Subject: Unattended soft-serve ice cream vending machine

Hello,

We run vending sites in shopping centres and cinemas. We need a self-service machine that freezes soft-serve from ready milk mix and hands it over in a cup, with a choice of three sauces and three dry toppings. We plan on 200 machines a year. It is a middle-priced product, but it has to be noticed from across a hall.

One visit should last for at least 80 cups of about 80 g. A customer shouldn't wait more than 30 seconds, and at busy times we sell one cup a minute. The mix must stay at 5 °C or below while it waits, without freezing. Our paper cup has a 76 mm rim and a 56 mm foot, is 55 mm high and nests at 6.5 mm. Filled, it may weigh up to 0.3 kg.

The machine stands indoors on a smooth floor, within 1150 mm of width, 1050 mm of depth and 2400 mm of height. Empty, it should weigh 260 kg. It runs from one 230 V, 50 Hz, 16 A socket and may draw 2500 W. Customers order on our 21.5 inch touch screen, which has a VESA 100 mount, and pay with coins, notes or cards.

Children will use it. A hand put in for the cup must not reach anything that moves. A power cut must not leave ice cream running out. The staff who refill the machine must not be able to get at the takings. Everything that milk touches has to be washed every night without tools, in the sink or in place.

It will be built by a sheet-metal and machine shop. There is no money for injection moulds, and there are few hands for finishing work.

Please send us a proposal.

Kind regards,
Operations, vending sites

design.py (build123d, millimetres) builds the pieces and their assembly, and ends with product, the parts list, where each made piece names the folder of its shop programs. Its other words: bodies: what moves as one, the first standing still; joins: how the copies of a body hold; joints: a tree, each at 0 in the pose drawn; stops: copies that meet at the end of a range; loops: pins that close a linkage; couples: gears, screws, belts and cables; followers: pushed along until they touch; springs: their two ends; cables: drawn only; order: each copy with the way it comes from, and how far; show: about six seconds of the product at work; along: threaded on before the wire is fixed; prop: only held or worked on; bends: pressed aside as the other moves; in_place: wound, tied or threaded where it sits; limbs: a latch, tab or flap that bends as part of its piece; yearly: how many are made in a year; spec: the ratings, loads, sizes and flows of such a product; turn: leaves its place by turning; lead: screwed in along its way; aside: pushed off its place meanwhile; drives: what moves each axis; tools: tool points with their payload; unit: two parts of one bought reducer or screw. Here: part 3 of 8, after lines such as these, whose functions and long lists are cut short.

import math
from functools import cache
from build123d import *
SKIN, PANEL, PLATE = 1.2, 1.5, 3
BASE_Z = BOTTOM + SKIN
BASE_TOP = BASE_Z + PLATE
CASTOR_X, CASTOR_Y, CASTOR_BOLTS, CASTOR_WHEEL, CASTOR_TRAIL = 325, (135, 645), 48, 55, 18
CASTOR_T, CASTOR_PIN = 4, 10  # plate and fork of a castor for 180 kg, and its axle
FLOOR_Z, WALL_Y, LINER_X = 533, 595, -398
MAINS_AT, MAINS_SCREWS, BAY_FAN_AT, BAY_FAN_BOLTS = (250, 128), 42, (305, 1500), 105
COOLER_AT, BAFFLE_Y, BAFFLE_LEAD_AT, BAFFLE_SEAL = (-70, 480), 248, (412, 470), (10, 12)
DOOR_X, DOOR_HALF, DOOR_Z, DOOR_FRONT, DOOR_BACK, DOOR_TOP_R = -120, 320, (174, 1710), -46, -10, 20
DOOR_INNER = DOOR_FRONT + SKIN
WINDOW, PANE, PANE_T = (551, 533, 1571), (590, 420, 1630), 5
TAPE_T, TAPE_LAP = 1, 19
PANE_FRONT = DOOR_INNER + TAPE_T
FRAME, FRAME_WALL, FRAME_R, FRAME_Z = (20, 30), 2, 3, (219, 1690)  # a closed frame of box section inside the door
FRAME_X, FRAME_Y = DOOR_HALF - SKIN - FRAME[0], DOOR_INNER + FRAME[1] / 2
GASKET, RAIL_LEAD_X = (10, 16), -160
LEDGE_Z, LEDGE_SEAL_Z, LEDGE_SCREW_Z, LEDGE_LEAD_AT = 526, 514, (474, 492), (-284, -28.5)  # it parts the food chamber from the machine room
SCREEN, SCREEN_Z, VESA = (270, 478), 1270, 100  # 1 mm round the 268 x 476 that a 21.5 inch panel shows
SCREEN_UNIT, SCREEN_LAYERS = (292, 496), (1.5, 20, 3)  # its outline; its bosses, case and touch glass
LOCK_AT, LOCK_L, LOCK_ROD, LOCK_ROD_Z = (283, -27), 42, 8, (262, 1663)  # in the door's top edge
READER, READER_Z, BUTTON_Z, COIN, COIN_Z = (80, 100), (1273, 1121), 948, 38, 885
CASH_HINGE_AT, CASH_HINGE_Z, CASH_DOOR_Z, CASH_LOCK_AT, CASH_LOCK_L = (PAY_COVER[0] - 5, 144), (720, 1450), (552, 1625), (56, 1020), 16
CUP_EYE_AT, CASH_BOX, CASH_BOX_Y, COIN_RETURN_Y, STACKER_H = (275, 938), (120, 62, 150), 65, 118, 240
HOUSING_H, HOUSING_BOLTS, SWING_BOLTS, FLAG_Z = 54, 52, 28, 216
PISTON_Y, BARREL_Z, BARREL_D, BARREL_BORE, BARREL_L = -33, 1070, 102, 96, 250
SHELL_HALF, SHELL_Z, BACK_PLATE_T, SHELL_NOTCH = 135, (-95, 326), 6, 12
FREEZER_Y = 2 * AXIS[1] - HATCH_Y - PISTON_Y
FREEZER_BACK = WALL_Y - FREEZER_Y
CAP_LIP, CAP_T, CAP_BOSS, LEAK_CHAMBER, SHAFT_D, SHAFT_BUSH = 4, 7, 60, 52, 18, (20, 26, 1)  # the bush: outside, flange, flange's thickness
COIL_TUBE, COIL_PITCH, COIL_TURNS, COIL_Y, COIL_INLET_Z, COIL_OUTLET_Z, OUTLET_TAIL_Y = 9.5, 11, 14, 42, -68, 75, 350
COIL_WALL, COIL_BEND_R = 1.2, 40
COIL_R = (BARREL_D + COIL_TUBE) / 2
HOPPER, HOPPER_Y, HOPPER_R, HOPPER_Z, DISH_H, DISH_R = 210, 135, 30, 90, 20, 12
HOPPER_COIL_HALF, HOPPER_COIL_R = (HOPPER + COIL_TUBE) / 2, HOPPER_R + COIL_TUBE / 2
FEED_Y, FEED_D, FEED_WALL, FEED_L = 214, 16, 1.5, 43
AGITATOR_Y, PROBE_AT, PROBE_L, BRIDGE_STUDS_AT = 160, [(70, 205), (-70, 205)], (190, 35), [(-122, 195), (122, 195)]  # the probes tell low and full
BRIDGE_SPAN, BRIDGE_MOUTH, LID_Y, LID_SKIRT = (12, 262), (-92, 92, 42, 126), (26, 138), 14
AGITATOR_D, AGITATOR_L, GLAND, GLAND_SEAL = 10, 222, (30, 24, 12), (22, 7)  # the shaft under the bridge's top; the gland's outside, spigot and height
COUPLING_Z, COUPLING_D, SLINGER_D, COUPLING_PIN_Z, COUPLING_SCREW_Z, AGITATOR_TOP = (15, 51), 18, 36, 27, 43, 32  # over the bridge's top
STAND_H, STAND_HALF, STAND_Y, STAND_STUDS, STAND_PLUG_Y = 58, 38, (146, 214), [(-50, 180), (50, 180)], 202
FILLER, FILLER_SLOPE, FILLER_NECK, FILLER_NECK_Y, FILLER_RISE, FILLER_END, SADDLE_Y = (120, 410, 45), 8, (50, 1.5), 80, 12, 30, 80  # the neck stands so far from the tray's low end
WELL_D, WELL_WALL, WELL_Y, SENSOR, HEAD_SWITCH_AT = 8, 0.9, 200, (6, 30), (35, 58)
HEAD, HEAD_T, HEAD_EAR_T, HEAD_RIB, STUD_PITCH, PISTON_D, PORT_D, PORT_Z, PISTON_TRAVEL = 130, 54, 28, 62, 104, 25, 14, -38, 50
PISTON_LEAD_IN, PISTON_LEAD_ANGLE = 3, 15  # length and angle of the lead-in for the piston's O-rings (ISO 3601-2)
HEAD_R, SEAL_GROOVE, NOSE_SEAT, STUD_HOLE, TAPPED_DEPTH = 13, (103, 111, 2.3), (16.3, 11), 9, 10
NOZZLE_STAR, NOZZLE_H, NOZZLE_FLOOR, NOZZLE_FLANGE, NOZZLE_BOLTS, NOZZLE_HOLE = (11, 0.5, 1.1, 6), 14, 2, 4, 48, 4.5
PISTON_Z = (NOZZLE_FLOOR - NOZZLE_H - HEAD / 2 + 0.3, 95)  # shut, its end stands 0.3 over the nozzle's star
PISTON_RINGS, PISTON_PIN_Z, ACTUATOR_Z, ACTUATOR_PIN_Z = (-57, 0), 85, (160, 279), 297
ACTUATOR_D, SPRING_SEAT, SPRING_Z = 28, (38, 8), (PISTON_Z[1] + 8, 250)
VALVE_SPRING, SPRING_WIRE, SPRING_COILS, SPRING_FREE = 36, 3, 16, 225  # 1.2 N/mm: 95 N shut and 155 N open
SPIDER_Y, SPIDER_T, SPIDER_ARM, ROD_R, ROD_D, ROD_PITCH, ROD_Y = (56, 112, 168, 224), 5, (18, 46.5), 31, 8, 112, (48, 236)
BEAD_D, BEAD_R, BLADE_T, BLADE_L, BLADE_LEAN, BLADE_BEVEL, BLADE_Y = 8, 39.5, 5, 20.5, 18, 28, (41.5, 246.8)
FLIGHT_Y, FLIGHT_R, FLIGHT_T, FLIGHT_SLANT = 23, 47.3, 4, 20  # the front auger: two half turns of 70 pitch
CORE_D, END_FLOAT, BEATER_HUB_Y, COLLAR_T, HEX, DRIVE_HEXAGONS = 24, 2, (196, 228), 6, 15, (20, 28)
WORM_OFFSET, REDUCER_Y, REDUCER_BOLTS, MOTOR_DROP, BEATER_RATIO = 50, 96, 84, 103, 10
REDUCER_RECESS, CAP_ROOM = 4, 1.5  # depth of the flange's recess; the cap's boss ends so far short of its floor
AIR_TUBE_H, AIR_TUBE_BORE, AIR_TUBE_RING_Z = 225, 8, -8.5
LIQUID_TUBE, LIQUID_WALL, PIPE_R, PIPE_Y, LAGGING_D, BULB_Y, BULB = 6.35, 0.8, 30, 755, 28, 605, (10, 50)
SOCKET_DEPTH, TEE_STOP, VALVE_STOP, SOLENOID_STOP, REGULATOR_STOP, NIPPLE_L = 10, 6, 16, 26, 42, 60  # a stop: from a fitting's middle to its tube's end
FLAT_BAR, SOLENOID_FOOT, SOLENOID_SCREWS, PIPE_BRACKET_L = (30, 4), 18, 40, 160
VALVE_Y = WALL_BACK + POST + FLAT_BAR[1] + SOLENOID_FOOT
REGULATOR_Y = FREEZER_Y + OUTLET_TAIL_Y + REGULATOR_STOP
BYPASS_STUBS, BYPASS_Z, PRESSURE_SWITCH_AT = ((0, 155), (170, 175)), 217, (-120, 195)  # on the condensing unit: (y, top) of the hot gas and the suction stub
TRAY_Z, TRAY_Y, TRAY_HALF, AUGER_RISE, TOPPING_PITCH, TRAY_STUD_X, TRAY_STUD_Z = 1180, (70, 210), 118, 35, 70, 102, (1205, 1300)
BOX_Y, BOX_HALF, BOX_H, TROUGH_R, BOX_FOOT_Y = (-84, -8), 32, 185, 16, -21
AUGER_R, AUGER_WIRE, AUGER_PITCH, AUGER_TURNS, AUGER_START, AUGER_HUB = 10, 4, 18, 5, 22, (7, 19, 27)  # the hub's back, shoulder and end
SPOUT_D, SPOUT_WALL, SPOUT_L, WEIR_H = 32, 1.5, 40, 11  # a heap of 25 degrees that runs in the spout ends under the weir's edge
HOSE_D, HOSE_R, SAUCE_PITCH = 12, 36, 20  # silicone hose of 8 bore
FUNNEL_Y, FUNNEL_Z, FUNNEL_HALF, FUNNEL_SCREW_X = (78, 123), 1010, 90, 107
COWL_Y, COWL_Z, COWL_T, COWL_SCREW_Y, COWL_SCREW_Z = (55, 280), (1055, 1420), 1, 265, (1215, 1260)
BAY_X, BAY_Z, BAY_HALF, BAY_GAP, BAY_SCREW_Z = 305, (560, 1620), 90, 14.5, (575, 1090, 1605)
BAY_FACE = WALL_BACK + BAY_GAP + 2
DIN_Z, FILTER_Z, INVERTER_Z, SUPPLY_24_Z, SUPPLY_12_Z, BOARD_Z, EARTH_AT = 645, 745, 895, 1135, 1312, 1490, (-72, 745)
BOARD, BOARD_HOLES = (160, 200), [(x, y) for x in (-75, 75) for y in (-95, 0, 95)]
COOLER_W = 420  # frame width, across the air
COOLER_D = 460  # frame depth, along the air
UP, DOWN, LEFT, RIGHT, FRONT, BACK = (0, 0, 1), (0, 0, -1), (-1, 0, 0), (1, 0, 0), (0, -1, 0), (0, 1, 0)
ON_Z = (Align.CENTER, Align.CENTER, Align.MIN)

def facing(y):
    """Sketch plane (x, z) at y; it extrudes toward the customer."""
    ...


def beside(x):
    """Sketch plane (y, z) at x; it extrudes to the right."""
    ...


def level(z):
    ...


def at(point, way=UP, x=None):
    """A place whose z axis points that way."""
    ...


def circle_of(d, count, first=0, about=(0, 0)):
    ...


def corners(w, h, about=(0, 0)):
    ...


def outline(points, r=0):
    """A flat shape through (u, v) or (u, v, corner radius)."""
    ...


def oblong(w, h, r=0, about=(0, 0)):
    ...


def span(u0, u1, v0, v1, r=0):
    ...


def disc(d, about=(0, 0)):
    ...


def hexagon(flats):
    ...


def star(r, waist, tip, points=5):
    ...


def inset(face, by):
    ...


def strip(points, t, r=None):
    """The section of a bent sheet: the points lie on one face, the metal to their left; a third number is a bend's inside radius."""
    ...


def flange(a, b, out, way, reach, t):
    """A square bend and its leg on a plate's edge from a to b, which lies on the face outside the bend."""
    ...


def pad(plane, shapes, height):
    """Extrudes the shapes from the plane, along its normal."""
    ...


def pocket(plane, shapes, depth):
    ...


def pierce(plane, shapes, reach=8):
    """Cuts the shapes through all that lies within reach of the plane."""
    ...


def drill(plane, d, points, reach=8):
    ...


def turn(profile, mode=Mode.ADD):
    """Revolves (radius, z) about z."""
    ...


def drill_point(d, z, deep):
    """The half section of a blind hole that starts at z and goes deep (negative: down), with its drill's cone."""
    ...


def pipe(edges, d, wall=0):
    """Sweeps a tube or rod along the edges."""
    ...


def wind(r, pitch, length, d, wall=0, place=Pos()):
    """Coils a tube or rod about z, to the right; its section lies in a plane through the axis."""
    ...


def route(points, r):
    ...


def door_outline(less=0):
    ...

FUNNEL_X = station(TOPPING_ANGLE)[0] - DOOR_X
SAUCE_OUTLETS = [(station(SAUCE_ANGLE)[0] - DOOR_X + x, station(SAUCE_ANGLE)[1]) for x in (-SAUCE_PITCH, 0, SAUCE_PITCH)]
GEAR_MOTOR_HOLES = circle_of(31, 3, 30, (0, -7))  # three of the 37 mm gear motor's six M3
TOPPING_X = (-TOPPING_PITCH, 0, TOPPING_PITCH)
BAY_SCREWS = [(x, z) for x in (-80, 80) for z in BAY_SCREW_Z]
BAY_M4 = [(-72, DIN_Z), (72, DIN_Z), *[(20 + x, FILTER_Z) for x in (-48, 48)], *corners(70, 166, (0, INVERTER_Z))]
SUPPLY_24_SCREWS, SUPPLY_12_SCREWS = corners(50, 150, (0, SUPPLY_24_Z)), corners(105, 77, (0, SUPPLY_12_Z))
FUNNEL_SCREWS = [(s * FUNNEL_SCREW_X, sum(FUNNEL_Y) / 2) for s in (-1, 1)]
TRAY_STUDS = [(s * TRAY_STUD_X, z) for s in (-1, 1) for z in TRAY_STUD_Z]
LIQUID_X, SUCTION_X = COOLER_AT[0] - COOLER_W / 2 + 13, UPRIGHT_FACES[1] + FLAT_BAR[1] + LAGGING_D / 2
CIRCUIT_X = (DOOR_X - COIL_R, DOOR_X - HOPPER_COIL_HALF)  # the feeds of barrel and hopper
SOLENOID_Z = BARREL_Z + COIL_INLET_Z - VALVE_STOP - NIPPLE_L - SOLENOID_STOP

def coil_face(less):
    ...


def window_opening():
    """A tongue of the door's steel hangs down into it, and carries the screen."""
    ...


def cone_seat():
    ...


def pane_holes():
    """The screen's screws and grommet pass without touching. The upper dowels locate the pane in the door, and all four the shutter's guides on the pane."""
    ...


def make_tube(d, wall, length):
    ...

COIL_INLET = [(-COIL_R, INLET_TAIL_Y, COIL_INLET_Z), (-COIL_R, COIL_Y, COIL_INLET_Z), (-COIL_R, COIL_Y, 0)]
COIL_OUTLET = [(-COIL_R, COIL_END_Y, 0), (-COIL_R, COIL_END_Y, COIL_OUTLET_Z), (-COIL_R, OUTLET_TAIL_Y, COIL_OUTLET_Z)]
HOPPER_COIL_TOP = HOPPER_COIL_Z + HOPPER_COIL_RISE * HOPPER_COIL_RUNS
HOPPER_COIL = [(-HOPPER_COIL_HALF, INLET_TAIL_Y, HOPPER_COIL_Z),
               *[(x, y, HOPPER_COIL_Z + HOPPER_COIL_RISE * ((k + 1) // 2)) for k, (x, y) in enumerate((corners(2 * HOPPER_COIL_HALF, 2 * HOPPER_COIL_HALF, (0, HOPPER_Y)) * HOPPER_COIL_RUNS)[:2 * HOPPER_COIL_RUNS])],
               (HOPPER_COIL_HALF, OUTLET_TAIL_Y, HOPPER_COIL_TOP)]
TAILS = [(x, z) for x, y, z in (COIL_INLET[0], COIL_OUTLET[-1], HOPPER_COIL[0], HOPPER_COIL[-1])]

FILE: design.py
@cache
def make_evaporator():
    """One tube: in from the barrel's expansion valve, round the barrel, and out to the compressor."""
    with BuildPart() as coil:
        pipe(route(COIL_INLET, COIL_BEND_R) + route(COIL_OUTLET, COIL_BEND_R), COIL_TUBE, COIL_WALL)
        for k in range(COIL_TURNS):
            wind(COIL_R, COIL_PITCH, COIL_PITCH, COIL_TUBE, COIL_WALL, at((0, COIL_Y + k * COIL_PITCH, 0), BACK, LEFT))
    return coil.part


@cache
def make_line(path, d, wall, r=PIPE_R):
    with BuildPart() as line:
        pipe(route(path, r), d, wall)
    return line.part


def make_hopper_coil():
    """Climbs round the hopper's wall, between its own expansion valve and the regulator that keeps the mix from freezing."""
    return make_line(tuple(HOPPER_COIL), COIL_TUBE, COIL_WALL, HOPPER_COIL_R)


def behind_freezer(tail, y):
    return DOOR_X + tail[0], y, BARREL_Z + tail[1]


COOLER_BACK = COOLER_AT[1] + COOLER_D / 2
EXPANSION_VALVES = [behind_freezer(tail, VALVE_Y) for tail in TAILS[::2]]
LIQUID_TEE = (CIRCUIT_X[0], VALVE_Y, SOLENOID_Z - SOLENOID_STOP - NIPPLE_L - TEE_STOP)
SUCTION_TEE, REGULATOR = behind_freezer((TAILS[3][0], COIL_OUTLET_Z), REGULATOR_Y), behind_freezer(TAILS[3], REGULATOR_Y)
HOPPER_FEED_L = EXPANSION_VALVES[1][2] - VALVE_STOP - SOLENOID_Z - SOLENOID_STOP
HOPPER_SUCTION_L = HOPPER_COIL_TOP - REGULATOR_STOP - COIL_OUTLET_Z - TEE_STOP
LIQUID_PATH = ((*LIQUID_TEE[:2], LIQUID_TEE[2] - TEE_STOP), (*LIQUID_TEE[:2], 755), (LIQUID_X, PIPE_Y, 665), (LIQUID_X, PIPE_Y, BASE_TOP + 80), (LIQUID_X, COOLER_BACK, BASE_TOP + 80))
LIQUID_BRANCH = ((LIQUID_TEE[0] - TEE_STOP, *LIQUID_TEE[1:]), (CIRCUIT_X[1], *LIQUID_TEE[1:]), (CIRCUIT_X[1], VALVE_Y, SOLENOID_Z - SOLENOID_STOP))
BARREL_SUCTION = (behind_freezer(TAILS[1], FREEZER_Y + OUTLET_TAIL_Y), behind_freezer(TAILS[1], REGULATOR_Y), (SUCTION_TEE[0] - TEE_STOP, *SUCTION_TEE[1:]))
SUCTION_PATH = ((SUCTION_TEE[0] + TEE_STOP, *SUCTION_TEE[1:]), (SUCTION_X, *SUCTION_TEE[1:]), (SUCTION_X, PIPE_Y, 1075), (SUCTION_X, PIPE_Y, 400),
                *[(COOLER_AT[0] + COOLER_W / 2 - 13, y, z) for y, z in ((PIPE_Y, 330), (PIPE_Y, BASE_TOP + 140), (COOLER_BACK, BASE_TOP + 140))])
COOLER_SIDE = COOLER_W / 2 - 13
BYPASS_VALVE = (COOLER_SIDE, BYPASS_STUBS[1][0], BYPASS_Z)
BYPASS_PATH = ((COOLER_SIDE - REGULATOR_STOP, *BYPASS_VALVE[1:]), (-COOLER_SIDE, *BYPASS_VALVE[1:]), (-COOLER_SIDE, BYPASS_STUBS[0][0], BYPASS_Z), (-COOLER_SIDE, *BYPASS_STUBS[0]))


def make_bypass_line():
    """Takes hot gas round the compressor to the valve that holds the suction up while only the hopper calls."""
    return make_line(BYPASS_PATH, LIQUID_TUBE, LIQUID_WALL)


def make_liquid_line():
    return make_line(LIQUID_PATH, LIQUID_TUBE, LIQUID_WALL)


def make_liquid_branch():
    return make_line(LIQUID_BRANCH, LIQUID_TUBE, LIQUID_WALL)


def make_barrel_suction():
    return make_line(BARREL_SUCTION, COIL_TUBE, COIL_WALL)


def make_suction_line():
    return make_line(SUCTION_PATH, COIL_TUBE, COIL_WALL)


def dish(less, height):
    """The hopper's floor as a solid, inside its outer face by so much."""
    with BuildPart() as form:
        pad(level(HOPPER_Z + less), oblong(HOPPER - 2 * less, HOPPER - 2 * less, HOPPER_R - less, (0, HOPPER_Y)), height)
        fillet(form.edges().group_by(Axis.Z)[0], DISH_R + SKIN - less)
    return form.part


@cache
def make_hopper_floor():
    """A drawn dish, butt-welded to the wall, so that the hopper has no corner that a brush can't reach."""
    outside, inside = dish(0, DISH_H), dish(SKIN, DISH_H)
    with BuildPart() as floor:
        add(outside)
        add(inside, mode=Mode.SUBTRACT)
        drill(level(HOPPER_Z), FEED_D + 0.2, [(0, FEED_Y)])
    return floor.part


@cache
def make_hopper_wall():
    with BuildPart() as wall:
        w, y0, y1 = HOPPER / 2, HOPPER_Y - HOPPER / 2, HOPPER_Y + HOPPER / 2
        pad(level(HOPPER_Z + DISH_H), strip([(0.15, y0), (w, y0), (w, y1), (-w, y1), (-w, y0), (-0.15, y0)], SKIN, HOPPER_R - SKIN), SHELL_Z[1] - HOPPER_Z - DISH_H)
    return wall.part


@cache
def make_hopper_deck():
    with BuildPart() as deck:
        pad(level(SHELL_Z[1]), span(-SHELL_HALF, SHELL_HALF, 0, FREEZER_BACK - 1, 2) - inset(oblong(HOPPER, HOPPER, HOPPER_R, (0, HOPPER_Y)), SKIN), 2)
    return deck.part


DECK_TOP = SHELL_Z[1] + 2
BRIDGE_TOP = DECK_TOP + PLATE


@cache
def make_hopper_bridge():
    """Covers the whole hopper but for a mouth, which the lid laps all round."""
    with BuildPart() as bridge:
        pad(level(DECK_TOP), span(-SHELL_HALF, SHELL_HALF, *BRIDGE_SPAN, 4) - span(*BRIDGE_MOUTH, 20), PLATE)
        drill(level(DECK_TOP), 4.5, BRIDGE_STUDS_AT)
        drill(level(DECK_TOP), GLAND[1] + 0.2, [(0, AGITATOR_Y)])
        drill(level(DECK_TOP), 8.4, PROBE_AT)
    return bridge.part


@cache
def make_hopper_lid():
    with BuildPart() as lid:
        w, top = SHELL_HALF + 3, BRIDGE_TOP + 1
        pad(facing(LID_Y[1]), strip([(w, top - LID_SKIRT), (w, top), (-w, top), (-w, top - LID_SKIRT)], 1), LID_Y[1] - LID_Y[0])
        drill(level(top), FILLER_NECK[0] + 0.2, [(0, FILLER_NECK_Y)], 2)
    return lid.part


FILLER_PLACE = Pos(0, FILLER_NECK_Y, BRIDGE_TOP + 1 + FILLER_RISE) * Rot(-FILLER_SLOPE, 0, 0)


@cache
def make_filler_tray():
    """Brings the hopper's mouth to the door, over the toppings. It lifts off with the lid, and is washed with it; its corners are welded."""
    with BuildPart() as tray:
        w, length, h = FILLER
        x, y0, y1 = w / 2 - 2, FILLER_END - length + 2, FILLER_END - 2
        pad(level(0), span(-x, x, y0, y1), 1)
        for a, b, out in (((-x, y0), (x, y0), FRONT), ((-x, y1), (x, y1), BACK), ((-x, y0), (-x, y1), LEFT), ((x, y0), (x, y1), RIGHT)):
            flange((*a, 0), (*b, 0), out, UP, h, 1)
        drill(level(0), FILLER_NECK[0] - 2 * FILLER_NECK[1], [(0, 0)], 2)
    return tray.part


@cache
def make_filler_neck():
    with BuildPart() as neck:
        add(Pos(0, 0, -FILLER_RISE - 8) * make_tube(*FILLER_NECK, 2 * FILLER_RISE + 8))
        split(bisect_by=Plane.XY.rotated((-FILLER_SLOPE, 0, 0)), keep=Keep.BOTTOM)
    return neck.part


@cache
def make_filler_cover():
    """Hooks over the tray's high end, and is drawn out by that lip."""
    with BuildPart() as cover:
        w, length, h = FILLER
        x, y0 = w / 2 + 2.5, FILLER_END - length + 0.5
        pad(facing(FILLER_END + 3), strip([(x, h - 12), (x, h + 1), (-x, h + 1), (-x, h - 12)], 1), FILLER_END + 3 - y0)
        flange((4 - x, y0, h + 1), (x - 4, y0, h + 1), FRONT, DOWN, 20, 1)
    return cover.part


@cache
def make_filler_saddle():
    """Carries the tray's front end, and stands astride the cowl."""
    with BuildPart() as saddle:
        seat = BARREL_Z + BRIDGE_TOP + 1 + FILLER_RISE + (FREEZER_Y + FILLER_NECK_Y - SADDLE_Y - 2) * math.tan(math.radians(FILLER_SLOPE))
        x, z = TRAY_HALF + COWL_T + 1.5, COWL_Z[1]
        half = [(FILLER[0] / 2 - 2, seat), (x + 10, z + 12, 4), (x + 10, z - 12, 3), (x, z - 12, 3), (x, z)]
        pad(facing(SADDLE_Y + 2), outline(half + [(-p[0], *p[1:]) for p in half[::-1]]), 2)
    return saddle.part


@cache
def make_agitator_shaft():
    with BuildPart() as shaft:
        r = AGITATOR_D / 2
        turn([(0, AGITATOR_TOP), (r - 1, AGITATOR_TOP), (r, AGITATOR_TOP - 1), (r, -AGITATOR_L), (4, -AGITATOR_L), (4, -AGITATOR_L - 3), (0, -AGITATOR_L - 3)])
        drill(facing(0), 4.2, [(0, COUPLING_PIN_Z)])
    return shaft.part


@cache
def make_agitator_gland():
    """Welded into the bridge and ground flush below. It holds the shaft's lip seal above anything that runs on the bridge."""
    with BuildPart() as gland:
        (d, spigot, h), (seat, deep), bore = GLAND, GLAND_SEAL, AGITATOR_D / 2 + 0.5
        turn([(bore, -PLATE), (spigot / 2, -PLATE), (spigot / 2, 0), (d / 2, 0), (d / 2, h - 1), (d / 2 - 1, h), (seat / 2 + 0.5, h), (seat / 2, h - 0.5), (seat / 2, h - deep), (bore, h - deep)])
    return gland.part


@cache
def make_agitator_coupling():
    """Its skirt throws what drips from the motor clear of the gland."""
    with BuildPart() as coupling:
        (z0, z1), r = COUPLING_Z, COUPLING_D / 2
        turn([(0, z0), (SLINGER_D / 2, z0), (SLINGER_D / 2, z0 + 1), (r, z0 + 1.8), (r, z1 - 0.5), (r - 0.5, z1), (0, z1)])
        turn(drill_point(AGITATOR_D + 0.1, z0, AGITATOR_TOP + 0.5 - z0), Mode.SUBTRACT)
        drill(level(z1), 6, [(0, 0)], z1 - z0)
        drill(facing(0), 4, [(0, COUPLING_PIN_Z)], r + 1)  # M4
        pocket(facing(0), disc(4, (0, COUPLING_SCREW_Z)), r + 1)  # M4
    return coupling.part


@cache
def make_agitator_stand():
    """Keeps motor and screws out of the hopper, and comes off with them by hand."""
    with BuildPart() as stand:
        w, foot, top = STAND_HALF - 2, STAND_STUDS[1][0] + 10, STAND_H - 2
        pad(facing(STAND_Y[1]), strip([(-foot, 0), (-w, 0), (-w, top), (w, top), (w, 0), (foot, 0)], 2), STAND_Y[1] - STAND_Y[0])
        drill(level(0), 4.5, STAND_STUDS)
        drill(level(top), 12.4, [(0, AGITATOR_Y)])
        drill(level(top), 3.4, [(u, AGITATOR_Y - v) for u, v in GEAR_MOTOR_HOLES])
        drill(level(top), 8.4, [(0, STAND_PLUG_Y)])
    return stand.part


@cache
def make_agitator_paddle():
    with BuildPart() as paddle:
        pad(facing(9), strip([(-40, 26), (-40, 0), (40, 0), (40, 26)], 2), 18)
        pad(level(0), oblong(18, 80, 3), 2)
        drill(level(0), 8.2, [(0, 0)])
    return paddle.part


@cache
def make_air_tube():
    """Plugs into the feed tube and stands out of the mix; mix enters by the cross hole and draws air down the bore."""
    with BuildPart() as tube:
        r, z = AIR_TUBE_BORE / 2, AIR_TUBE_RING_Z
        groove = [(6.35, z - 1.35), (4.95, z - 1.35), (4.95, z + 1.35), (6.35, z + 1.35)]  # O-ring 9.5 x 2
        turn([(r, -15), (5.85, -15), (6.35, -14.5), *groove, (6.35, 0), (8, 0), (8, AIR_TUBE_H - 1), (7, AIR_TUBE_H), (r, AIR_TUBE_H)])
        pocket(facing(0), disc(4, (0, 6)), 9)
    return tube.part


PISTON_MOUTH = PISTON_D + 2 * PISTON_LEAD_IN * math.tan(math.radians(PISTON_LEAD_ANGLE))


@cache
def make_freezer_door():
    """The piston goes in from above, through a mouth that is wider than its O-rings."""
    with BuildPart() as door:
        pad(facing(0), oblong(HEAD, HEAD, HEAD_R), HEAD_EAR_T)
        pad(facing(0), oblong(HEAD_RIB, HEAD), HEAD_T)
        drill(facing(0), STUD_HOLE, corners(STUD_PITCH, STUD_PITCH), HEAD_T)
        pocket(facing(0), disc(SEAL_GROOVE[1]) - disc(SEAL_GROOVE[0]), SEAL_GROOVE[2])  # O-ring 104 x 3
        pocket(facing(0), disc(NOSE_SEAT[0]), NOSE_SEAT[1])  # the beater's bearing
        pocket(facing(0), disc(6, HEAD_SWITCH_AT), TAPPED_DEPTH)  # M6, for the magnet
        pocket(facing(0), disc(PORT_D, (0, PORT_Z)), -PISTON_Y)  # the lower O-ring rides over this port, whose edge is rounded by hand
        drill(level(0), PISTON_D, [(0, PISTON_Y)], HEAD)
        with Locations((0, PISTON_Y, (HEAD - PISTON_LEAD_IN) / 2)):
            Cone(PISTON_D / 2, PISTON_MOUTH / 2, PISTON_LEAD_IN, mode=Mode.SUBTRACT)
        for x in (-NOZZLE_BOLTS / 2, NOZZLE_BOLTS / 2):
            pocket(level(-HEAD / 2), disc(4, (x, PISTON_Y)), TAPPED_DEPTH)  # M4
    return door.part


NOZZLE = [(5.4, -NOZZLE_H), (14.5, -NOZZLE_H), (15, 0.5 - NOZZLE_H), (15, -NOZZLE_FLANGE), (30, -NOZZLE_FLANGE), (30, 0), (16.5, 0), (16.5, -1.2),
          (PISTON_D / 2 + 0.1, -1.2), (PISTON_D / 2 + 0.1, NOZZLE_FLOOR - NOZZLE_H), (5.4, NOZZLE_FLOOR - NOZZLE_H)]


@cache
def make_nozzle():
    with BuildPart() as nozzle:
        turn(NOZZLE)
        pierce(level(-NOZZLE_H), star(*NOZZLE_STAR), 3)
        drill(level(0), NOZZLE_HOLE, circle_of(NOZZLE_BOLTS, 2), NOZZLE_FLANGE)
    return nozzle.part


@cache
def make_piston():
    with BuildPart() as piston:
        (z0, z1), r = PISTON_Z, PISTON_D / 2 - 0.08
        grooves = [p for z in PISTON_RINGS for p in ((r, z - 1.65), (10.45, z - 1.65), (10.45, z + 1.65), (r, z + 1.65))]  # O-rings 20.5 x 2.5
        turn([(0, z0), (r - 0.5, z0), (r, z0 + 0.5), *grooves, (r, z1 - 1), (r - 1, z1), (0, z1)])
        turn(drill_point(12.2, z1, -20), Mode.SUBTRACT)
        drill(beside(0), 6, [(0, PISTON_PIN_Z)], PISTON_D)  # M6
    return piston.part


@cache
def make_spring_seat():
    """Lies on the piston. It is clamped on the actuator's rod, so that the spring stays captive when the piston comes out."""
    with BuildPart() as seat:
        (d, h), pilot = SPRING_SEAT, VALVE_SPRING / 2 - SPRING_WIRE - 0.5
        turn([(6.05, 0), (d / 2 - 0.5, 0), (d / 2, 0.5), (d / 2, h), (pilot, h), (pilot, h + 3), (pilot - 1, h + 4), (6.05, h + 4)])
        pocket(facing(0), disc(4, (0, h / 2)), d / 2 + 1)  # M4
    return seat.part


@cache
def make_actuator_lug():
    with BuildPart() as lug:
        pad(level(-15), strip([(25, PISTON_Y - 12), (25, 0), (4, 0)], 2.5), 30)
        drill(beside(0), 6.2, [(PISTON_Y, 0)], 30)
    return lug.part


@cache
def make_beater_core():
    """Butt-welded to the hub. Its shoulder stands clear of the freezer door by the beater's end float."""
    with BuildPart() as core:
        r, nose, end = CORE_D / 2, END_FLOAT + 0.5 - NOSE_SEAT[1], BEATER_HUB_Y[0]
        turn([(0, nose), (7.5, nose), (8, nose + 0.5), (8, END_FLOAT), (r, END_FLOAT), (r, end - 1), (r - 1, end), (0, end)])
    return core.part


SOCKET_HEX = HEX + 0.2
BEATER_HUB = [(r, BEATER_HUB_Y[end] + dz) for r, end, dz in ((SOCKET_HEX / 2, 0, 0), (CORE_D / 2 - 1, 0, 0), (CORE_D / 2, 0, 1), (CORE_D / 2, 1, -0.5), (CORE_D / 2 - 0.5, 1, 0),
                                                         (SOCKET_HEX / 2 + 2, 1, 0), (SOCKET_HEX / 2, 1, -2))]


@cache
def make_beater_hub():
    with BuildPart() as hub:
        turn(BEATER_HUB)
        pierce(level(BEATER_HUB_Y[0]), hexagon(SOCKET_HEX), 40)
    return hub.part


BLADE_PLACE = Pos(0, BEAD_R) * Rot(0, 0, -BLADE_LEAN)  # the blade reaches toward -x, with the wall on its +y side
BLADE = [(0, -BLADE_T / 2), (0, BLADE_T / 2), (BLADE_T / math.tan(math.radians(BLADE_BEVEL)) - BLADE_L, BLADE_T / 2), (-BLADE_L, -BLADE_T / 2)]
BLADE_SLOT = [(0, -3.2), (0, 3.2), (-3, 3.2), (-4, 9), (-14, 9), (-14, -5), (-3, -3.2)]  # the blade swings 10 degrees in it; 2 mm of wear take 5


@cache
def make_beater_spider():
    with BuildPart() as spider:
        pad(level(-SPIDER_T / 2), disc(2 * ROD_R - ROD_D) + oblong(SPIDER_ARM[0], 2 * SPIDER_ARM[1], 6), SPIDER_T)
        drill(level(0), CORE_D + 0.2, [(0, 0)])
        drill(level(0), BEAD_D + 0.4, circle_of(2 * BEAD_R, 2, 90))
        pierce(level(0), [Rot(0, 0, a) * BLADE_PLACE * outline(BLADE_SLOT) for a in (0, 180)])
    return spider.part


@cache
def make_beater_flight():
    """Half an ellipse. Welded aslant on the core, it reaches from there to the barrel's wall, and two of them screw the ice cream into the port."""
    with BuildPart() as flight:
        slant = math.radians(FLIGHT_SLANT)
        edge = FLIGHT_T / 2 * math.sin(slant)  # what the square-cut edge takes of the gap
        with BuildSketch():
            Ellipse(FLIGHT_R, (FLIGHT_R - edge) / math.cos(slant))
            Ellipse(CORE_D / 2, (CORE_D / 2 + edge) / math.cos(slant), mode=Mode.SUBTRACT)
            add(span(0.5, BARREL_D, -BARREL_D, BARREL_D), mode=Mode.INTERSECT)
        extrude(amount=FLIGHT_T / 2, both=True)
    return flight.part


@cache
def make_helix(r, pitch, length, d):
    with BuildPart() as helix:
        wind(r, pitch, length, d)
    return helix.part


@cache
def make_scraper():
    """Hinges on its bead, 25 degrees behind its edge. It meets the wall 54 degrees off the normal, and 52 when 2 mm are worn: the ice presses it on, but can't wedge it."""
    with BuildPart() as scraper:
        pad(level(BLADE_Y[0]), BLADE_PLACE * (outline(BLADE) + disc(BEAD_D)), BLADE_Y[1] - BLADE_Y[0])
    return scraper.part


DRIVE_SEAT_Y = FREEZER_BACK + REDUCER_Y - 38
BOOT_Y = BEATER_HUB_Y[1] + COLLAR_T
DRIVE_BODY = [(14, BEATER_HUB_Y[1]), (14, BOOT_Y), (SHAFT_D / 2 - 0.02, BOOT_Y), (SHAFT_D / 2 - 0.02, DRIVE_SEAT_Y)]


@cache
def make_drive_shaft():
    with BuildPart() as shaft:
        y0, y1 = BEATER_HUB_Y[1], DRIVE_SEAT_Y
        turn([(0, y0), *DRIVE_BODY, (0, y1)])
        pad(level(y0), hexagon(HEX), -DRIVE_HEXAGONS[0])
        pad(level(y1), hexagon(HEX), DRIVE_HEXAGONS[1])
    return shaft.part


# ---------------------------------------------------------------- toppings; tray and funnel have x = 0 on the door's middle line

@cache
def make_topping_tray():
    with BuildPart() as tray:
        (y0, y1), x, axis, wall = TRAY_Y, TRAY_HALF - 4, TRAY_Z + AUGER_RISE, FREEZER_Y
        pad(level(TRAY_Z), span(-x, x, y0, y1 - 4), -2)
        flange((-x + 6, y1 - 4, TRAY_Z - 2), (x - 6, y1 - 4, TRAY_Z - 2), BACK, UP, AUGER_RISE + 22, 2)
        for s in (-1, 1):
            flange((s * x, y0, TRAY_Z - 2), (s * x, y1 - 4, TRAY_Z - 2), (s, 0, 0), UP, 8, 2)
            cheek = [(y0, TRAY_Z + 6), (wall - 4, TRAY_Z + 6), (wall - 4, TRAY_STUD_Z[1] + 15), (wall - 40, TRAY_STUD_Z[1] + 15), (y0, TRAY_Z + 25)]
            pad(beside(s * TRAY_HALF), outline(cheek), -2 * s)
            flange((s * TRAY_HALF, wall - 4, TRAY_Z + 6), (s * TRAY_HALF, wall - 4, TRAY_STUD_Z[1] + 15), BACK, (-s, 0, 0), 26, 2)
        drill(facing(wall), 5.5, TRAY_STUDS)
        drill(facing(y1), 12.4, [(u, axis) for u in TOPPING_X], 3)
        drill(facing(y1), 3.4, [(c + u, axis + v) for c in TOPPING_X for u, v in GEAR_MOTOR_HOLES], 3)
        pierce(level(TRAY_Z), span(-FUNNEL_HALF + 4, FUNNEL_HALF - 4, FUNNEL_Y[0] + 2, FUNNEL_Y[1] - 2, 4), 3)
        drill(level(TRAY_Z), 4.5, [(u, y1 + BOX_FOOT_Y) for u in TOPPING_X], 3)
        drill(level(TRAY_Z), 6, FUNNEL_SCREWS, 3)  # weld nuts M4
        drill(beside(0), 6, [(COWL_SCREW_Y, z) for z in COWL_SCREW_Z], TRAY_HALF + 1)  # weld nuts M4
    return tray.part


@cache
def make_cowl_half():
    with BuildPart() as half:
        x, middle, height = TRAY_HALF + COWL_T, sum(COWL_Z) / 2, COWL_Z[1] - COWL_Z[0]
        pad(level(-height / 2), strip([(0, COWL_Y[0]), (x, COWL_Y[0]), (x, COWL_Y[1])], COWL_T), height)
        drill(beside(x), 4.5, [(COWL_SCREW_Y, z - middle) for z in COWL_SCREW_Z])
    return half.part


@cache
def make_topping_trough():
    with BuildPart() as trough:
        w, slope = BOX_HALF - 1, math.radians(30)
        apex = -(TROUGH_R + 1) / math.sin(slope)
        knee = apex + w / math.tan(slope)
        pad(facing(BOX_Y[1] - 2), strip([(-w, BOX_H), (-w, knee), (0, apex), (w, knee), (w, BOX_H)], 1, TROUGH_R), BOX_Y[1] - BOX_Y[0] - 4)
    return trough.part


@cache
def make_topping_front():
    with BuildPart() as plate:
        pad(facing(BOX_Y[0] + 2), span(-BOX_HALF, BOX_HALF, -AUGER_RISE, BOX_H, 2) - disc(SPOUT_D + 0.2), 2)
    return plate.part


@cache
def make_topping_back():
    with BuildPart() as plate:
        pad(beside(-BOX_HALF), strip([(BOX_FOOT_Y - 10, -AUGER_RISE), (BOX_Y[1], -AUGER_RISE), (BOX_Y[1], BOX_H)], 2), 2 * BOX_HALF)
        drill(facing(BOX_Y[1]), 24, [(0, 0)], 3)
        drill(level(-AUGER_RISE), 6, [(0, BOX_FOOT_Y)], 3)  # weld nut M4
    return plate.part


@cache
def make_topping_lid():
    with BuildPart() as lid:
        y0, y1 = BOX_Y[0] - 2.2, BOX_Y[1] + 2.2
        pad(beside(-BOX_HALF), strip([(y1, BOX_H - 12), (y1, BOX_H + 1), (y0, BOX_H + 1), (y0, BOX_H - 12)], 1), 2 * BOX_HALF)
    return lid.part


@cache
def make_spout_weir():
    with BuildPart() as weir:
        pad(level(0), disc(SPOUT_D) & span(-SPOUT_D, SPOUT_D, -SPOUT_D, SPOUT_WALL + WEIR_H - SPOUT_D / 2), SPOUT_WALL)
    return weir.part


@cache
def make_auger_hub():
    with BuildPart() as hub:
        r, (back, shoulder, end) = AUGER_R - AUGER_WIRE / 2, AUGER_HUB
        turn([(0, back), (11, back), (11.5, back + 0.5), (11.5, shoulder), (r, shoulder), (r, end - 0.5), (r - 0.5, end), (0, end)])
        turn(drill_point(6, back, 16), Mode.SUBTRACT)
        pocket(facing(0), disc(4, (0, 15)), -12)  # M4
    return hub.part


FUNNEL = [(-FUNNEL_HALF, TRAY_Z - 3), (FUNNEL_X - 16, FUNNEL_Z), (FUNNEL_X + 16, FUNNEL_Z), (FUNNEL_HALF, TRAY_Z - 3)]


@cache
def make_funnel_slope(side):
    with BuildPart() as slope:
        lip = (side * (TRAY_HALF - 4), TRAY_Z - 3)
        pad(facing(FUNNEL_Y[1]), strip([lip, *FUNNEL[:2]] if side < 0 else [*FUNNEL[2:], lip], 1), FUNNEL_Y[1] - FUNNEL_Y[0])
        drill(level(TRAY_Z), 4.5, [(side * FUNNEL_SCREW_X, sum(FUNNEL_Y) / 2)])
    return slope.part


@cache
def make_funnel_side():
    with BuildPart() as side:
        pad(facing(1), outline(FUNNEL, 2), 1)
    return side.part


@cache
def make_sauce_bracket():
    with BuildPart() as bracket:
        y = FUNNEL_Y[1] + 1
        pad(beside(SAUCE_OUTLETS[0][0] - 12), strip([(y, FUNNEL_Z + 45), (y, FUNNEL_Z + 15), (y + 26, FUNNEL_Z + 15)], 2.5), 2 * SAUCE_PITCH + 24)
        drill(level(FUNNEL_Z + 15), 8.2, SAUCE_OUTLETS, 3)
    return bracket.part


# ---------------------------------------------------------------- dry bay

@cache
def make_electrical_plate():
    with BuildPart() as plate:
        pad(facing(BAY_FACE), span(-BAY_HALF, BAY_HALF, *BAY_Z, 4), 2)
        drill(facing(BAY_FACE), 4.5, BAY_SCREWS + SUPPLY_24_SCREWS)
        drill(facing(BAY_FACE), 3.4, SUPPLY_12_SCREWS)
        drill(facing(BAY_FACE), 5.4, BAY_M4 + [EARTH_AT])  # clinch nuts M4
        drill(facing(BAY_FACE), 4.2, [(x, BOARD_Z + z) for x, z in BOARD_HOLES])  # clinch standoffs M3
    return plate.part


@cache
def make_control_board():
    with BuildPart() as board:
        with BuildSketch():
            Rectangle(*BOARD)
            with Locations(*BOARD_HOLES):
                Circle(1.6, mode=Mode.SUBTRACT)
        extrude(amount=1.6)
    return board.part


# ---------------------------------------------------------------- standard parts

KEY = {3: 2.5, 4: 3, 5: 4, 6: 5, 8: 6}
NUT = {3: (5.5, 2.4), 4: (7, 3.2), 5: (8, 4.7), 6: (10, 5.2), 8: (13, 6.8)}


def shank(d, length):
    turn([(0, 0), (d / 2, 0), (d / 2, 0.12 * d - length), (0.38 * d, -length), (0, -length)])


@cache
def make_cap_screw(d, length):
    with BuildPart() as screw:
        shank(d, length)
        Cylinder({3: 5.5, 4: 7, 5: 8.5, 6: 10, 8: 13}[d] / 2, d, align=ON_Z)
        pocket(level(d), hexagon(KEY[d]), -0.55 * d)
    return screw.part


@cache
def make_button_screw(d, length):
    with BuildPart() as screw:
        shank(d, length)
        turn([(0, 0), (0.95 * d, 0), (0.95 * d, 0.1 * d), (0.75 * d, 0.38 * d), (0.42 * d, 0.55 * d), (0, 0.55 * d)])
        pocket(level(0.55 * d), hexagon({3: 2, 4: 2.5, 5: 3, 6: 4}[d]), -0.35 * d)
    return screw.part


@cache
def make_screw_with_washer(d, length):
    with BuildPart() as screw:
        add(Pos(0, 0, 0.8) * make_button_screw(d, length))
        Cylinder(1.5 * d, 0.8, align=ON_Z)
    return screw.part


@cache
def make_hex_bolt(d, length):
    with BuildPart() as bolt:
        shank(d, length)
        pad(level(0), hexagon(NUT[d][0]), {6: 4, 8: 5.3}[d])
    return bolt.part


@cache
def make_set_screw(d, length):
    with BuildPart() as screw:
        shank(d, length)
        pocket(level(0), hexagon(d / 2), -d / 2)
    return screw.part


@cache
def make_thumb_screw(d, length):
    with BuildPart() as screw:
        shank(d, length)
        turn([(0, 0), (d, 0), (d, 1.5 * d), (2 * d, 1.5 * d), (2 * d, 2.4 * d), (0, 2.4 * d)])
    return screw.part


@cache
def make_tapping_screw(d, length):
    with BuildPart() as screw:
        head, high = {2.9: (5.6, 2.4), 4.2: (8, 3.4)}[d]
        turn([(0, -length), (0.1 * d, -length), (d / 2, 0.8 * d - length), (d / 2, 0), (head / 2, 0), (head / 2, 0.54 * high), (0.34 * head, high), (0, high)])
    return screw.part


@cache
def make_nut(d, flats=None, height=None):
    with BuildPart() as nut:
        pad(level(0), hexagon(flats or NUT[d][0]) - disc(d), height or NUT[d][1])
    return nut.part


@cache
def make_lock_nut(d):
    with BuildPart() as nut:
        flats, height = NUT[d]
        add(make_nut(d))
        turn([(d / 2, height), (0.47 * flats, height), (0.4 * flats, height + 0.3 * d), (d / 2, height + 0.3 * d)])
    return nut.part


@cache
def make_knurled_nut(d):
    with BuildPart() as nut:
        turn([(d / 2, 0), (d, 0), (d, 1.3 * d), (2 * d, 1.3 * d), (2 * d, 2.3 * d), (d / 2, 2.3 * d)])
    return nut.part

@cache
def make_clinch_nut(d):
    with BuildPart() as nut:
        neck, body, height = {4: (5.4, 7.9, 2), 5: (6.4, 8.7, 2), 6: (8.7, 11, 4)}[d]
        turn([(d / 2, -0.9), (neck / 2, -0.9), (neck / 2, 0), (body / 2, 0), (body / 2, height), (d / 2, height)])
    return nut.part


@cache
def make_weld_nut():
    """DIN 929 M4, with its pilot in a 6 mm hole."""
    with BuildPart() as nut:
        pad(level(0), hexagon(9) - disc(4), 3.5)
        pad(level(0), disc(5.9) - disc(4), -0.55)
    return nut.part


@cache
def make_lip_seal():
    """Drawn as fitted."""
    with BuildPart() as seal:
        r, outside, h = AGITATOR_D / 2, GLAND_SEAL[0] / 2 + 0.02, GLAND_SEAL[1]
        turn([(r, 0), (outside, 0), (outside, h), (outside - 1.5, h), (outside - 1.5, 1.5), (r + 2, 1.5), (r + 2, h - 1), (r, h - 1)])
    return seal.part


@cache
def make_pin(d, length):
    with BuildPart() as pin:
        Cylinder(d / 2, length, align=ON_Z)
    return pin.part


@cache
def make_o_ring(bore, cord):
    with BuildPart() as ring:
        Torus((bore + cord) / 2, cord / 2)
    return ring.part


@cache
def make_block(w, h, t, r=0):
    with BuildPart() as block:
        pad(level(0), oblong(w, h, r), t)
    return block.part


@cache
def make_grommet(hole, t):
    with BuildPart() as grommet:
        r = hole / 2
        turn([(r - 2, -2), (r, -2), (r + 1, 0), (r, 0), (r, t), (r + 3, t), (r + 3, t + 2), (r - 2, t + 2)])
    return grommet.part


@cache
def make_mains_inlet():
    with BuildPart() as inlet:
        pad(level(0), oblong(53, 30, 6), 3)
        pad(level(0), oblong(31.6, 23.6, 2), -22)
        pocket(level(3), oblong(29, 21, 2), -20)
        pad(level(-17), [oblong(5, 2, 0, p) for p in ((-6.5, -4), (6.5, -4), (0, 4))], 15)
        drill(level(0), 3.4, [(s * MAINS_SCREWS / 2, 0) for s in (-1, 1)])
    return inlet.part


@cache
def make_baffle_seal():
    with BuildPart() as seal:
        pad(facing(BAFFLE_Y + SKIN), coil_face(0) - coil_face(BAFFLE_SEAL[0]), -BAFFLE_SEAL[1])
    return seal.part


@cache
def make_cash_box():
    with BuildPart() as box:
        w, d, h = CASH_BOX
        pad(level(0), oblong(w, d, 5), h)
        pocket(level(2), oblong(w - 4, d - 4, 3), h)
    return box.part


# ---------------------------------------------------------------- bought units

CASTOR_AXLE = (-CASTOR_TRAIL, CASTOR_WHEEL / 2 - BASE_Z)


@cache
def make_castor_fork():
    with BuildPart() as fork:
        pad(level(0), oblong(60, 60, 6), -CASTOR_T)
        drill(level(0), 6.4, corners(CASTOR_BOLTS, CASTOR_BOLTS))
        pad(level(-CASTOR_T), disc(50), CASTOR_T - 14)  # a double ball race
        y, z = CASTOR_AXLE
        for x in (-13 - CASTOR_T, 13):
            pad(beside(x), outline([(18, -14, 0), (16, -36, 20), (y + 3, z - 12, 9), (y - 12, z - 2, 9), (-24, -14, 0)]), CASTOR_T)
        pad(beside(-19), disc(CASTOR_PIN, CASTOR_AXLE), 38)
        pad(beside(-13), strip([(-52, -17), (-40, -21), (-20, -15.5)], 2.5), 26)  # the brake's pedal
        pad(beside(-10), span(-56, -47, -24, -17.5, 2), 20)  # its tread, which is ribbed
        pocket(facing(-55), [oblong(1.5, 8, 0, (x, -20.5)) for x in (-6, -2, 2, 6)], 2)
        pad(beside(-11), strip([(-35, -18), (-45, -29), (-49, -39)], 2), 22)  # and its shoe
    return fork.part


@cache
def make_castor_wheel():
    with BuildPart() as wheel:
        r = CASTOR_WHEEL / 2
        half = [(CASTOR_PIN / 2 + 0.1, 12.5), (13, 12.5), (14, 10.5), (r - 7, 10.5), (r - 6, 12), (r, 12, 3)]
        turn(half + [(p[0], -p[1], *p[2:]) for p in half[::-1]])
    return wheel.part


def hinge_leaf(way, knuckles, t, crank=0):
    """Its welded face lies at x = 5, less its crank."""
    pad(beside(5 - t), span(way * 5.3, way * 20, -38, 38), t - crank)
    for z0, z1 in knuckles:
        pad(level(z0), [disc(10), span(5 - t, 5 - crank, 0, way * 6)], z1 - z0)


@cache
def make_hinge_fixed_leaf(t, stop=None):
    """Its bore is blind, so that the pin can't be knocked out."""
    with BuildPart() as leaf:
        hinge_leaf(1, [(-38, -14), (14.2, 38)], t)
        for z in (-38, 14.2) if stop else ():
            pad(level(z), Rot(0, 0, -stop) * span(-2, 5 - t, -11, 0), 23.8)
        pocket(level(38), disc(6), -70)
    return leaf.part


@cache
def make_hinge_door_leaf(t, crank=0):
    with BuildPart() as leaf:
        hinge_leaf(-1, [(-14, 14)], t, crank)
        Cylinder(3.08, 76, mode=Mode.SUBTRACT)
    return leaf.part


@cache
def make_lock_body(length):
    with BuildPart() as body:
        pad(level(0), disc(19) & oblong(30, 16), -length)
        turn([(0, 0), (11, 0), (11, 1.5), (9.5, 3), (0, 3)])
        Cylinder(6.05, 100, mode=Mode.SUBTRACT)
    return body.part


def lock_plug(length):
    pad(level(3), disc(12), -3.2 - length)
    pocket(level(3), oblong(1.6, 7), -14)


LOCK_SCREW_Z = -LOCK_L - 12


@cache
def make_lock_plug():
    with BuildPart() as plug:
        lock_plug(LOCK_L)
        pad(level(-LOCK_L - 0.2), disc(15.8), -20)
        pocket(level(-LOCK_L - 4), oblong(LOCK_ROD + 0.1, LOCK_ROD + 0.1), -20)
        pocket(facing(0), disc(4, (0, LOCK_SCREW_Z)), -9)
    return plug.part


CAM_SEAT, CAM_SQUARE = -CASH_LOCK_L - 0.2, 6


@cache
def make_cam_lock_plug():
    with BuildPart() as plug:
        lock_plug(CASH_LOCK_L)
        pad(level(CAM_SEAT), oblong(CAM_SQUARE, CAM_SQUARE, 1), -2)
        pad(level(CAM_SEAT - 2), disc(4), -5)
    return plug.part


@cache
def make_lock_cam(grip):
    """It is cranked, and lies close behind the jamb."""
    with BuildPart() as cam:
        pad(facing(7.5), strip([(-8, CAM_SEAT - 2), (17, CAM_SEAT - 2), (17, -grip - 2), (35, -grip - 2)], 2, 1), 15)
        pierce(level(CAM_SEAT), oblong(CAM_SQUARE + 0.1, CAM_SQUARE + 0.1, 1), 3)
    return cam.part


@cache
def make_door_gasket():
    """A hollow profile, 19 high, which the shut door squeezes by a fifth; drawn solid and part squeezed"""
    with BuildPart() as gasket:
        w, h = GASKET
        edge = span(-FRAME_X - w, FRAME_X + w, FRAME_Z[0] + FRAME[0] - w, FRAME_Z[1] - FRAME[0] + w, w + 2)
        pad(facing(DOOR_INNER + FRAME[1]), edge - inset(edge, w), -h)
    return gasket.part


@cache
def make_cross_gasket():
    with BuildPart() as gasket:
        pad(facing(DOOR_INNER + FRAME[1]), oblong(2 * FRAME_X, GASKET[0], 0, (0, LEDGE_SEAL_Z)), -GASKET[1])
    return gasket.part


@cache
def make_service_key():
    with BuildPart() as switch:
        pad(level(0), disc(19) & oblong(30, 16), -20)
        turn([(0, 3), (9.5, 3), (11, 1.5), (11, 0), (7, 0), (7, -32), (0, -32)])
        pocket(level(3), oblong(1.6, 7), -14)
    return switch.part


@cache
def make_glazing_tape():
    with BuildPart() as tape:
        w, z0, z1 = WINDOW[0] / 2 + TAPE_LAP, WINDOW[1] - TAPE_LAP, PANE[2] - 4
        pad(facing(PANE_FRONT), span(-w, w, z0, z1), TAPE_T)
        pierce(facing(PANE_FRONT), window_opening())
        pierce(facing(PANE_FRONT), cone_seat())
        pane_holes()
    return tape.part


@cache
def make_edge_light():
    with BuildPart() as light:
        pad(facing(-2), door_outline(SKIN) - door_outline(SKIN + 10), 12)
    return light.part


@cache
def make_screen_case():
    with BuildPart() as case:
        pad(level(0), [disc(12, p) for p in corners(VESA, VESA)], SCREEN_LAYERS[0])
        pad(level(SCREEN_LAYERS[0]), oblong(*SCREEN_UNIT, 4), SCREEN_LAYERS[1])
        pocket(level(0), [disc(4, p) for p in corners(VESA, VESA)], 10)
    return case.part


def reader_flange(h, studs):
    pad(level(0), oblong(120, h, 3), 2)
    drill(level(0), 4.5, corners(104, studs))


@cache
def make_reader(depth, height):
    with BuildPart() as reader:
        reader_flange(108, 90)
        pad(level(0), oblong(READER[0] - 0.6, READER[1] - 0.6, 1), -7)
        pad(level(2), span(-42, 42, 50 - height, 50, 3), depth)
    return reader.part


@cache
def make_coin_acceptor():
    with BuildPart() as unit:
        reader_flange(62, 44)
        pad(level(0), disc(COIN - 0.6), -8)
        pad(level(2), oblong(60, 62, 2), 100)
        pocket(level(-8), oblong(3, 28), 20)
    return unit.part


@cache
def make_button():
    with BuildPart() as button:
        turn([(0, 3), (9, 3), (10, 2), (10, 0), (8, 0), (8, -22), (6, -22), (6, -34), (0, -34)])
    return button.part


@cache
def make_swing_motor():
    with BuildPart() as motor:
        turn([(4.05, 2), (11, 2), (11, 0), (18, 0), (18, -38), (0, -38), (0, -10), (4.05, -10)])
        pad(level(-38), oblong(42.3, 42.3, 5), -48)
        pocket(level(0), [disc(3, p) for p in circle_of(SWING_BOLTS, 4)], -7)
    return motor.part


@cache
def make_swing_shaft():
    with BuildPart() as shaft:
        pad(level(-10), disc(8), 32)
        pocket(level(8), span(-5, -3, -5, 5), 15)
    return shaft.part


@cache
def make_reducer_case():
    """The origin is the middle of the output flange; the motor hangs below."""
    with BuildPart() as case:
        pad(facing(8), oblong(104, 104, 10), 8)
        pad(facing(REDUCER_Y), disc(70), REDUCER_Y - 8)
        pad(facing(REDUCER_Y + 36), span(-55, WORM_OFFSET + 34, -55, 55, 24), 72)
        pad(facing(REDUCER_Y + 44), disc(44), 8)  # cap over the hollow shaft
        pad(level(-35), disc(60, (WORM_OFFSET, REDUCER_Y)), 43 - MOTOR_DROP)
        pad(level(-MOTOR_DROP), disc(120, (WORM_OFFSET, REDUCER_Y)), 8)
        drill(facing(0), 6.6, corners(REDUCER_BOLTS, REDUCER_BOLTS))
        drill(level(-MOTOR_DROP), 6.6, circle_of(100, 4, 45, (WORM_OFFSET, REDUCER_Y)))  # IEC 80 B14
        pocket(level(-MOTOR_DROP), disc(80, (WORM_OFFSET, REDUCER_Y)), 4)
        pocket(level(-MOTOR_DROP), disc(28.1, (WORM_OFFSET, REDUCER_Y)), 135.1)
        pocket(level(47.9 - MOTOR_DROP), disc(36.1, (WORM_OFFSET, REDUCER_Y)), 6.2)
        drill(facing(0), CAP_BOSS, [(0, 0)], REDUCER_RECESS)
        drill(facing(0), 30.1, [(0, 0)], REDUCER_Y + 40)
        drill(facing(REDUCER_Y), 2 * WORM_OFFSET - 28, [(0, 0)], 12.1)
    return case.part


@cache
def make_reducer_wheel():
    with BuildPart() as wheel:
        Cylinder(15, 76)
        Cylinder(WORM_OFFSET - 14.5, 24)
        pierce(level(0), hexagon(SOCKET_HEX), 40)
    return wheel.part


@cache
def make_reducer_worm():
    with BuildPart() as worm:
        pad(level(4), disc(28), 131)
        pad(level(48), disc(36), 6)
        pocket(level(0), [disc(19), span(-3, 3, 0, 12.3)], 44)
    return worm.part


@cache
def make_boot_seal():
    """Drawn as fitted, but for its lip, which stands 0.9 into the cap; free, it is 5 longer."""
    with BuildPart() as seal:
        end = BARREL_L - BOOT_Y + 0.9
        turn([(8.5, 0), (13, 0), (13, 3), (15.5, 6), (12.5, 9.5), (15.5, 13), (15.5, end), (12.5, end), (12.5, 13), (10, 9.5), (12.5, 6), (8.5, 4)])
    return seal.part


@cache
def make_shaft_bush():
    with BuildPart() as bush:
        outside, rim, t = SHAFT_BUSH
        turn([(SHAFT_D / 2 + 0.03, 0), (outside / 2 + 0.02, 0), (outside / 2 + 0.02, CAP_T), (rim / 2, CAP_T), (rim / 2, CAP_T + t), (SHAFT_D / 2 + 0.03, CAP_T + t)])
    return bush.part


@cache
def make_level_probe(length):
    """Its thread takes its nut, and above that the lead's plug."""
    with BuildPart() as probe:
        turn([(0, -length), (2, -length), (3, 1 - length), (3, -4), (7, -4), (7, 0), (4, 0), (4, 20), (0, 20)])
    return probe.part


@cache
def make_lead_plug():
    with BuildPart() as plug:
        turn([(4, -8), (5.5, -8), (5.5, 0), (4.5, 1), (4.5, 16), (3, 24), (0, 24), (0, 0), (4, 0)])
    return plug.part


@cache
def make_actuator_case():
    with BuildPart() as case:
        z0, z1 = ACTUATOR_Z
        r, cap = ACTUATOR_D / 2, SPRING_SEAT[0] / 2
        turn([(6.05, z0), (r - 4, z0), (r, z0 + 5), (r, SPRING_Z[1]), (cap, SPRING_Z[1]), (cap, z1), (0, z1), (0, z1 - 35), (6.05, z1 - 35)])
        pad(beside(-22.3), outline([(-9, z1), (9, z1), (9, ACTUATOR_PIN_Z + 9, 9), (-9, ACTUATOR_PIN_Z + 9, 9)]), 44.6)
        drill(beside(0), 6.1, [(0, ACTUATOR_PIN_Z)], 30)
    return case.part


@cache
def make_actuator_rod():
    with BuildPart() as rod:
        pad(level(PISTON_PIN_Z - 8), disc(12), 110)
        drill(beside(0), 6.1, [(0, PISTON_PIN_Z)])
    return rod.part


def solder_end(plane, d, stop):
    """A fitting's socket for a tube that ends so far from its middle."""
    pad(plane, disc(d + 1.9), stop + SOCKET_DEPTH)
    pocket(plane.offset(stop), disc(d + 0.1), SOCKET_DEPTH)


EXPANSION_BODY = [(10, -10), (10, 10), (6, 10), (6, 20)]


@cache
def make_expansion_valve():
    """The head lies toward +z, the outlet toward -z and the inlet toward +x."""
    with BuildPart() as valve:
        turn([(0, -10), *EXPANSION_BODY, (18, 20), (18, 26), (8, 29), (0, 29)])
        solder_end(Plane.YX, COIL_TUBE, VALVE_STOP)
        solder_end(Plane.YZ, LIQUID_TUBE, VALVE_STOP)
        pocket(Plane.YX.offset(-3), disc(7), VALVE_STOP + 3)
        pocket(Plane.YZ, disc(2), VALVE_STOP)
    return valve.part


@cache
def valve_lagging():
    with BuildPart() as lagging:
        start, end, bore = WALL_Y - VALVE_Y, -VALVE_STOP - SOCKET_DEPTH, COIL_TUBE / 2 + 0.05
        turn([(bore, start), (bore, end), (bore + 0.95, end), (bore + 0.95, -10), *[(r + 0.05, z) for r, z in EXPANSION_BODY], (16, 20), (16, start)])
        pocket(Plane.YZ, disc(LIQUID_TUBE + 2), 17)
    return lagging.part


@cache
def make_valve_bulb():
    """Lies on a suction tube, along its z, on which its spring clip snaps; the capillary leaves toward +x."""
    with BuildPart() as bulb:
        d, length = BULB
        x = (COIL_TUBE + d) / 2 + 0.02
        pad(level(0), disc(d, (x, 0)), length)
        clip = span(-COIL_TUBE / 2 - 0.6, x + d / 2 + 0.6, -d / 2 - 0.6, d / 2 + 0.6, d / 2) - disc(COIL_TUBE + 0.02)
        pad(level(length / 2 - 5), clip - span(-d, 0, 0.5 - COIL_TUBE / 2, COIL_TUBE / 2 - 0.5), 10)
        pad(beside(x), disc(3, (0, length - 5)), 24 - x)
    return bulb.part


@cache
def make_solenoid_valve():
    with BuildPart() as valve:
        pad(level(-15), span(-8, 8, 2 - SOLENOID_FOOT, 8, 2), 30)
        pad(facing(2 - SOLENOID_FOOT), oblong(SOLENOID_SCREWS + 10, 20, 3), 2)
        pad(facing(8), disc(12), -6)
        pad(facing(14), oblong(30, 40, 6), -38)  # the coil
        for plane in (Plane.XY, Plane.YX):
            solder_end(plane, LIQUID_TUBE, SOLENOID_STOP)
        drill(level(0), 3, [(0, 0)], SOLENOID_STOP)
        drill(facing(-SOLENOID_FOOT), 4.5, [(s * SOLENOID_SCREWS / 2, 0) for s in (-1, 1)], 2)
    return valve.part


@cache
def make_regulator(d):
    with BuildPart() as valve:
        turn([(0, -15), (12, -15), (12, 35), (9, 35), (9, 50), (0, 50)])
        for plane in (Plane.XZ, Plane.YX):
            solder_end(plane, d, REGULATOR_STOP)
        pocket(Plane.YX.offset(-5), disc(d - 1.5), REGULATOR_STOP + 5)
        pocket(Plane.XZ, disc(d - 2.5), REGULATOR_STOP)
    return valve.part


@cache
def make_pressure_switch():
    """Stands on its bracket on the condensing unit's tray."""
    with BuildPart() as switch:
        pad(beside(-30), strip([(-20, 20), (10, 20), (10, 120)], 2), 60)
        pad(facing(10), span(-42, 42, 70, 130, 4), -22)
        pad(level(70), [disc(12, (x, 21)) for x in (-22, 22)], -14)  # its two bellows
    return switch.part


@cache
def make_solder_socket(d):
    with BuildPart() as socket:
        pad(level(-SOCKET_DEPTH), disc(d + 1.9) - disc(d + 0.1), 2 * SOCKET_DEPTH)
    return socket.part


@cache
def make_solder_tee(d):
    """The branch points toward +x."""
    with BuildPart() as tee:
        end = TEE_STOP + SOCKET_DEPTH
        pad(level(-end), disc(d + 2.3), 2 * end)
        solder_end(Plane.YZ, d, TEE_STOP)
        drill(level(0), d + 0.1, [(0, 0)], end)
        pocket(Plane.YZ, disc(d - 2), TEE_STOP)
    return tee.part
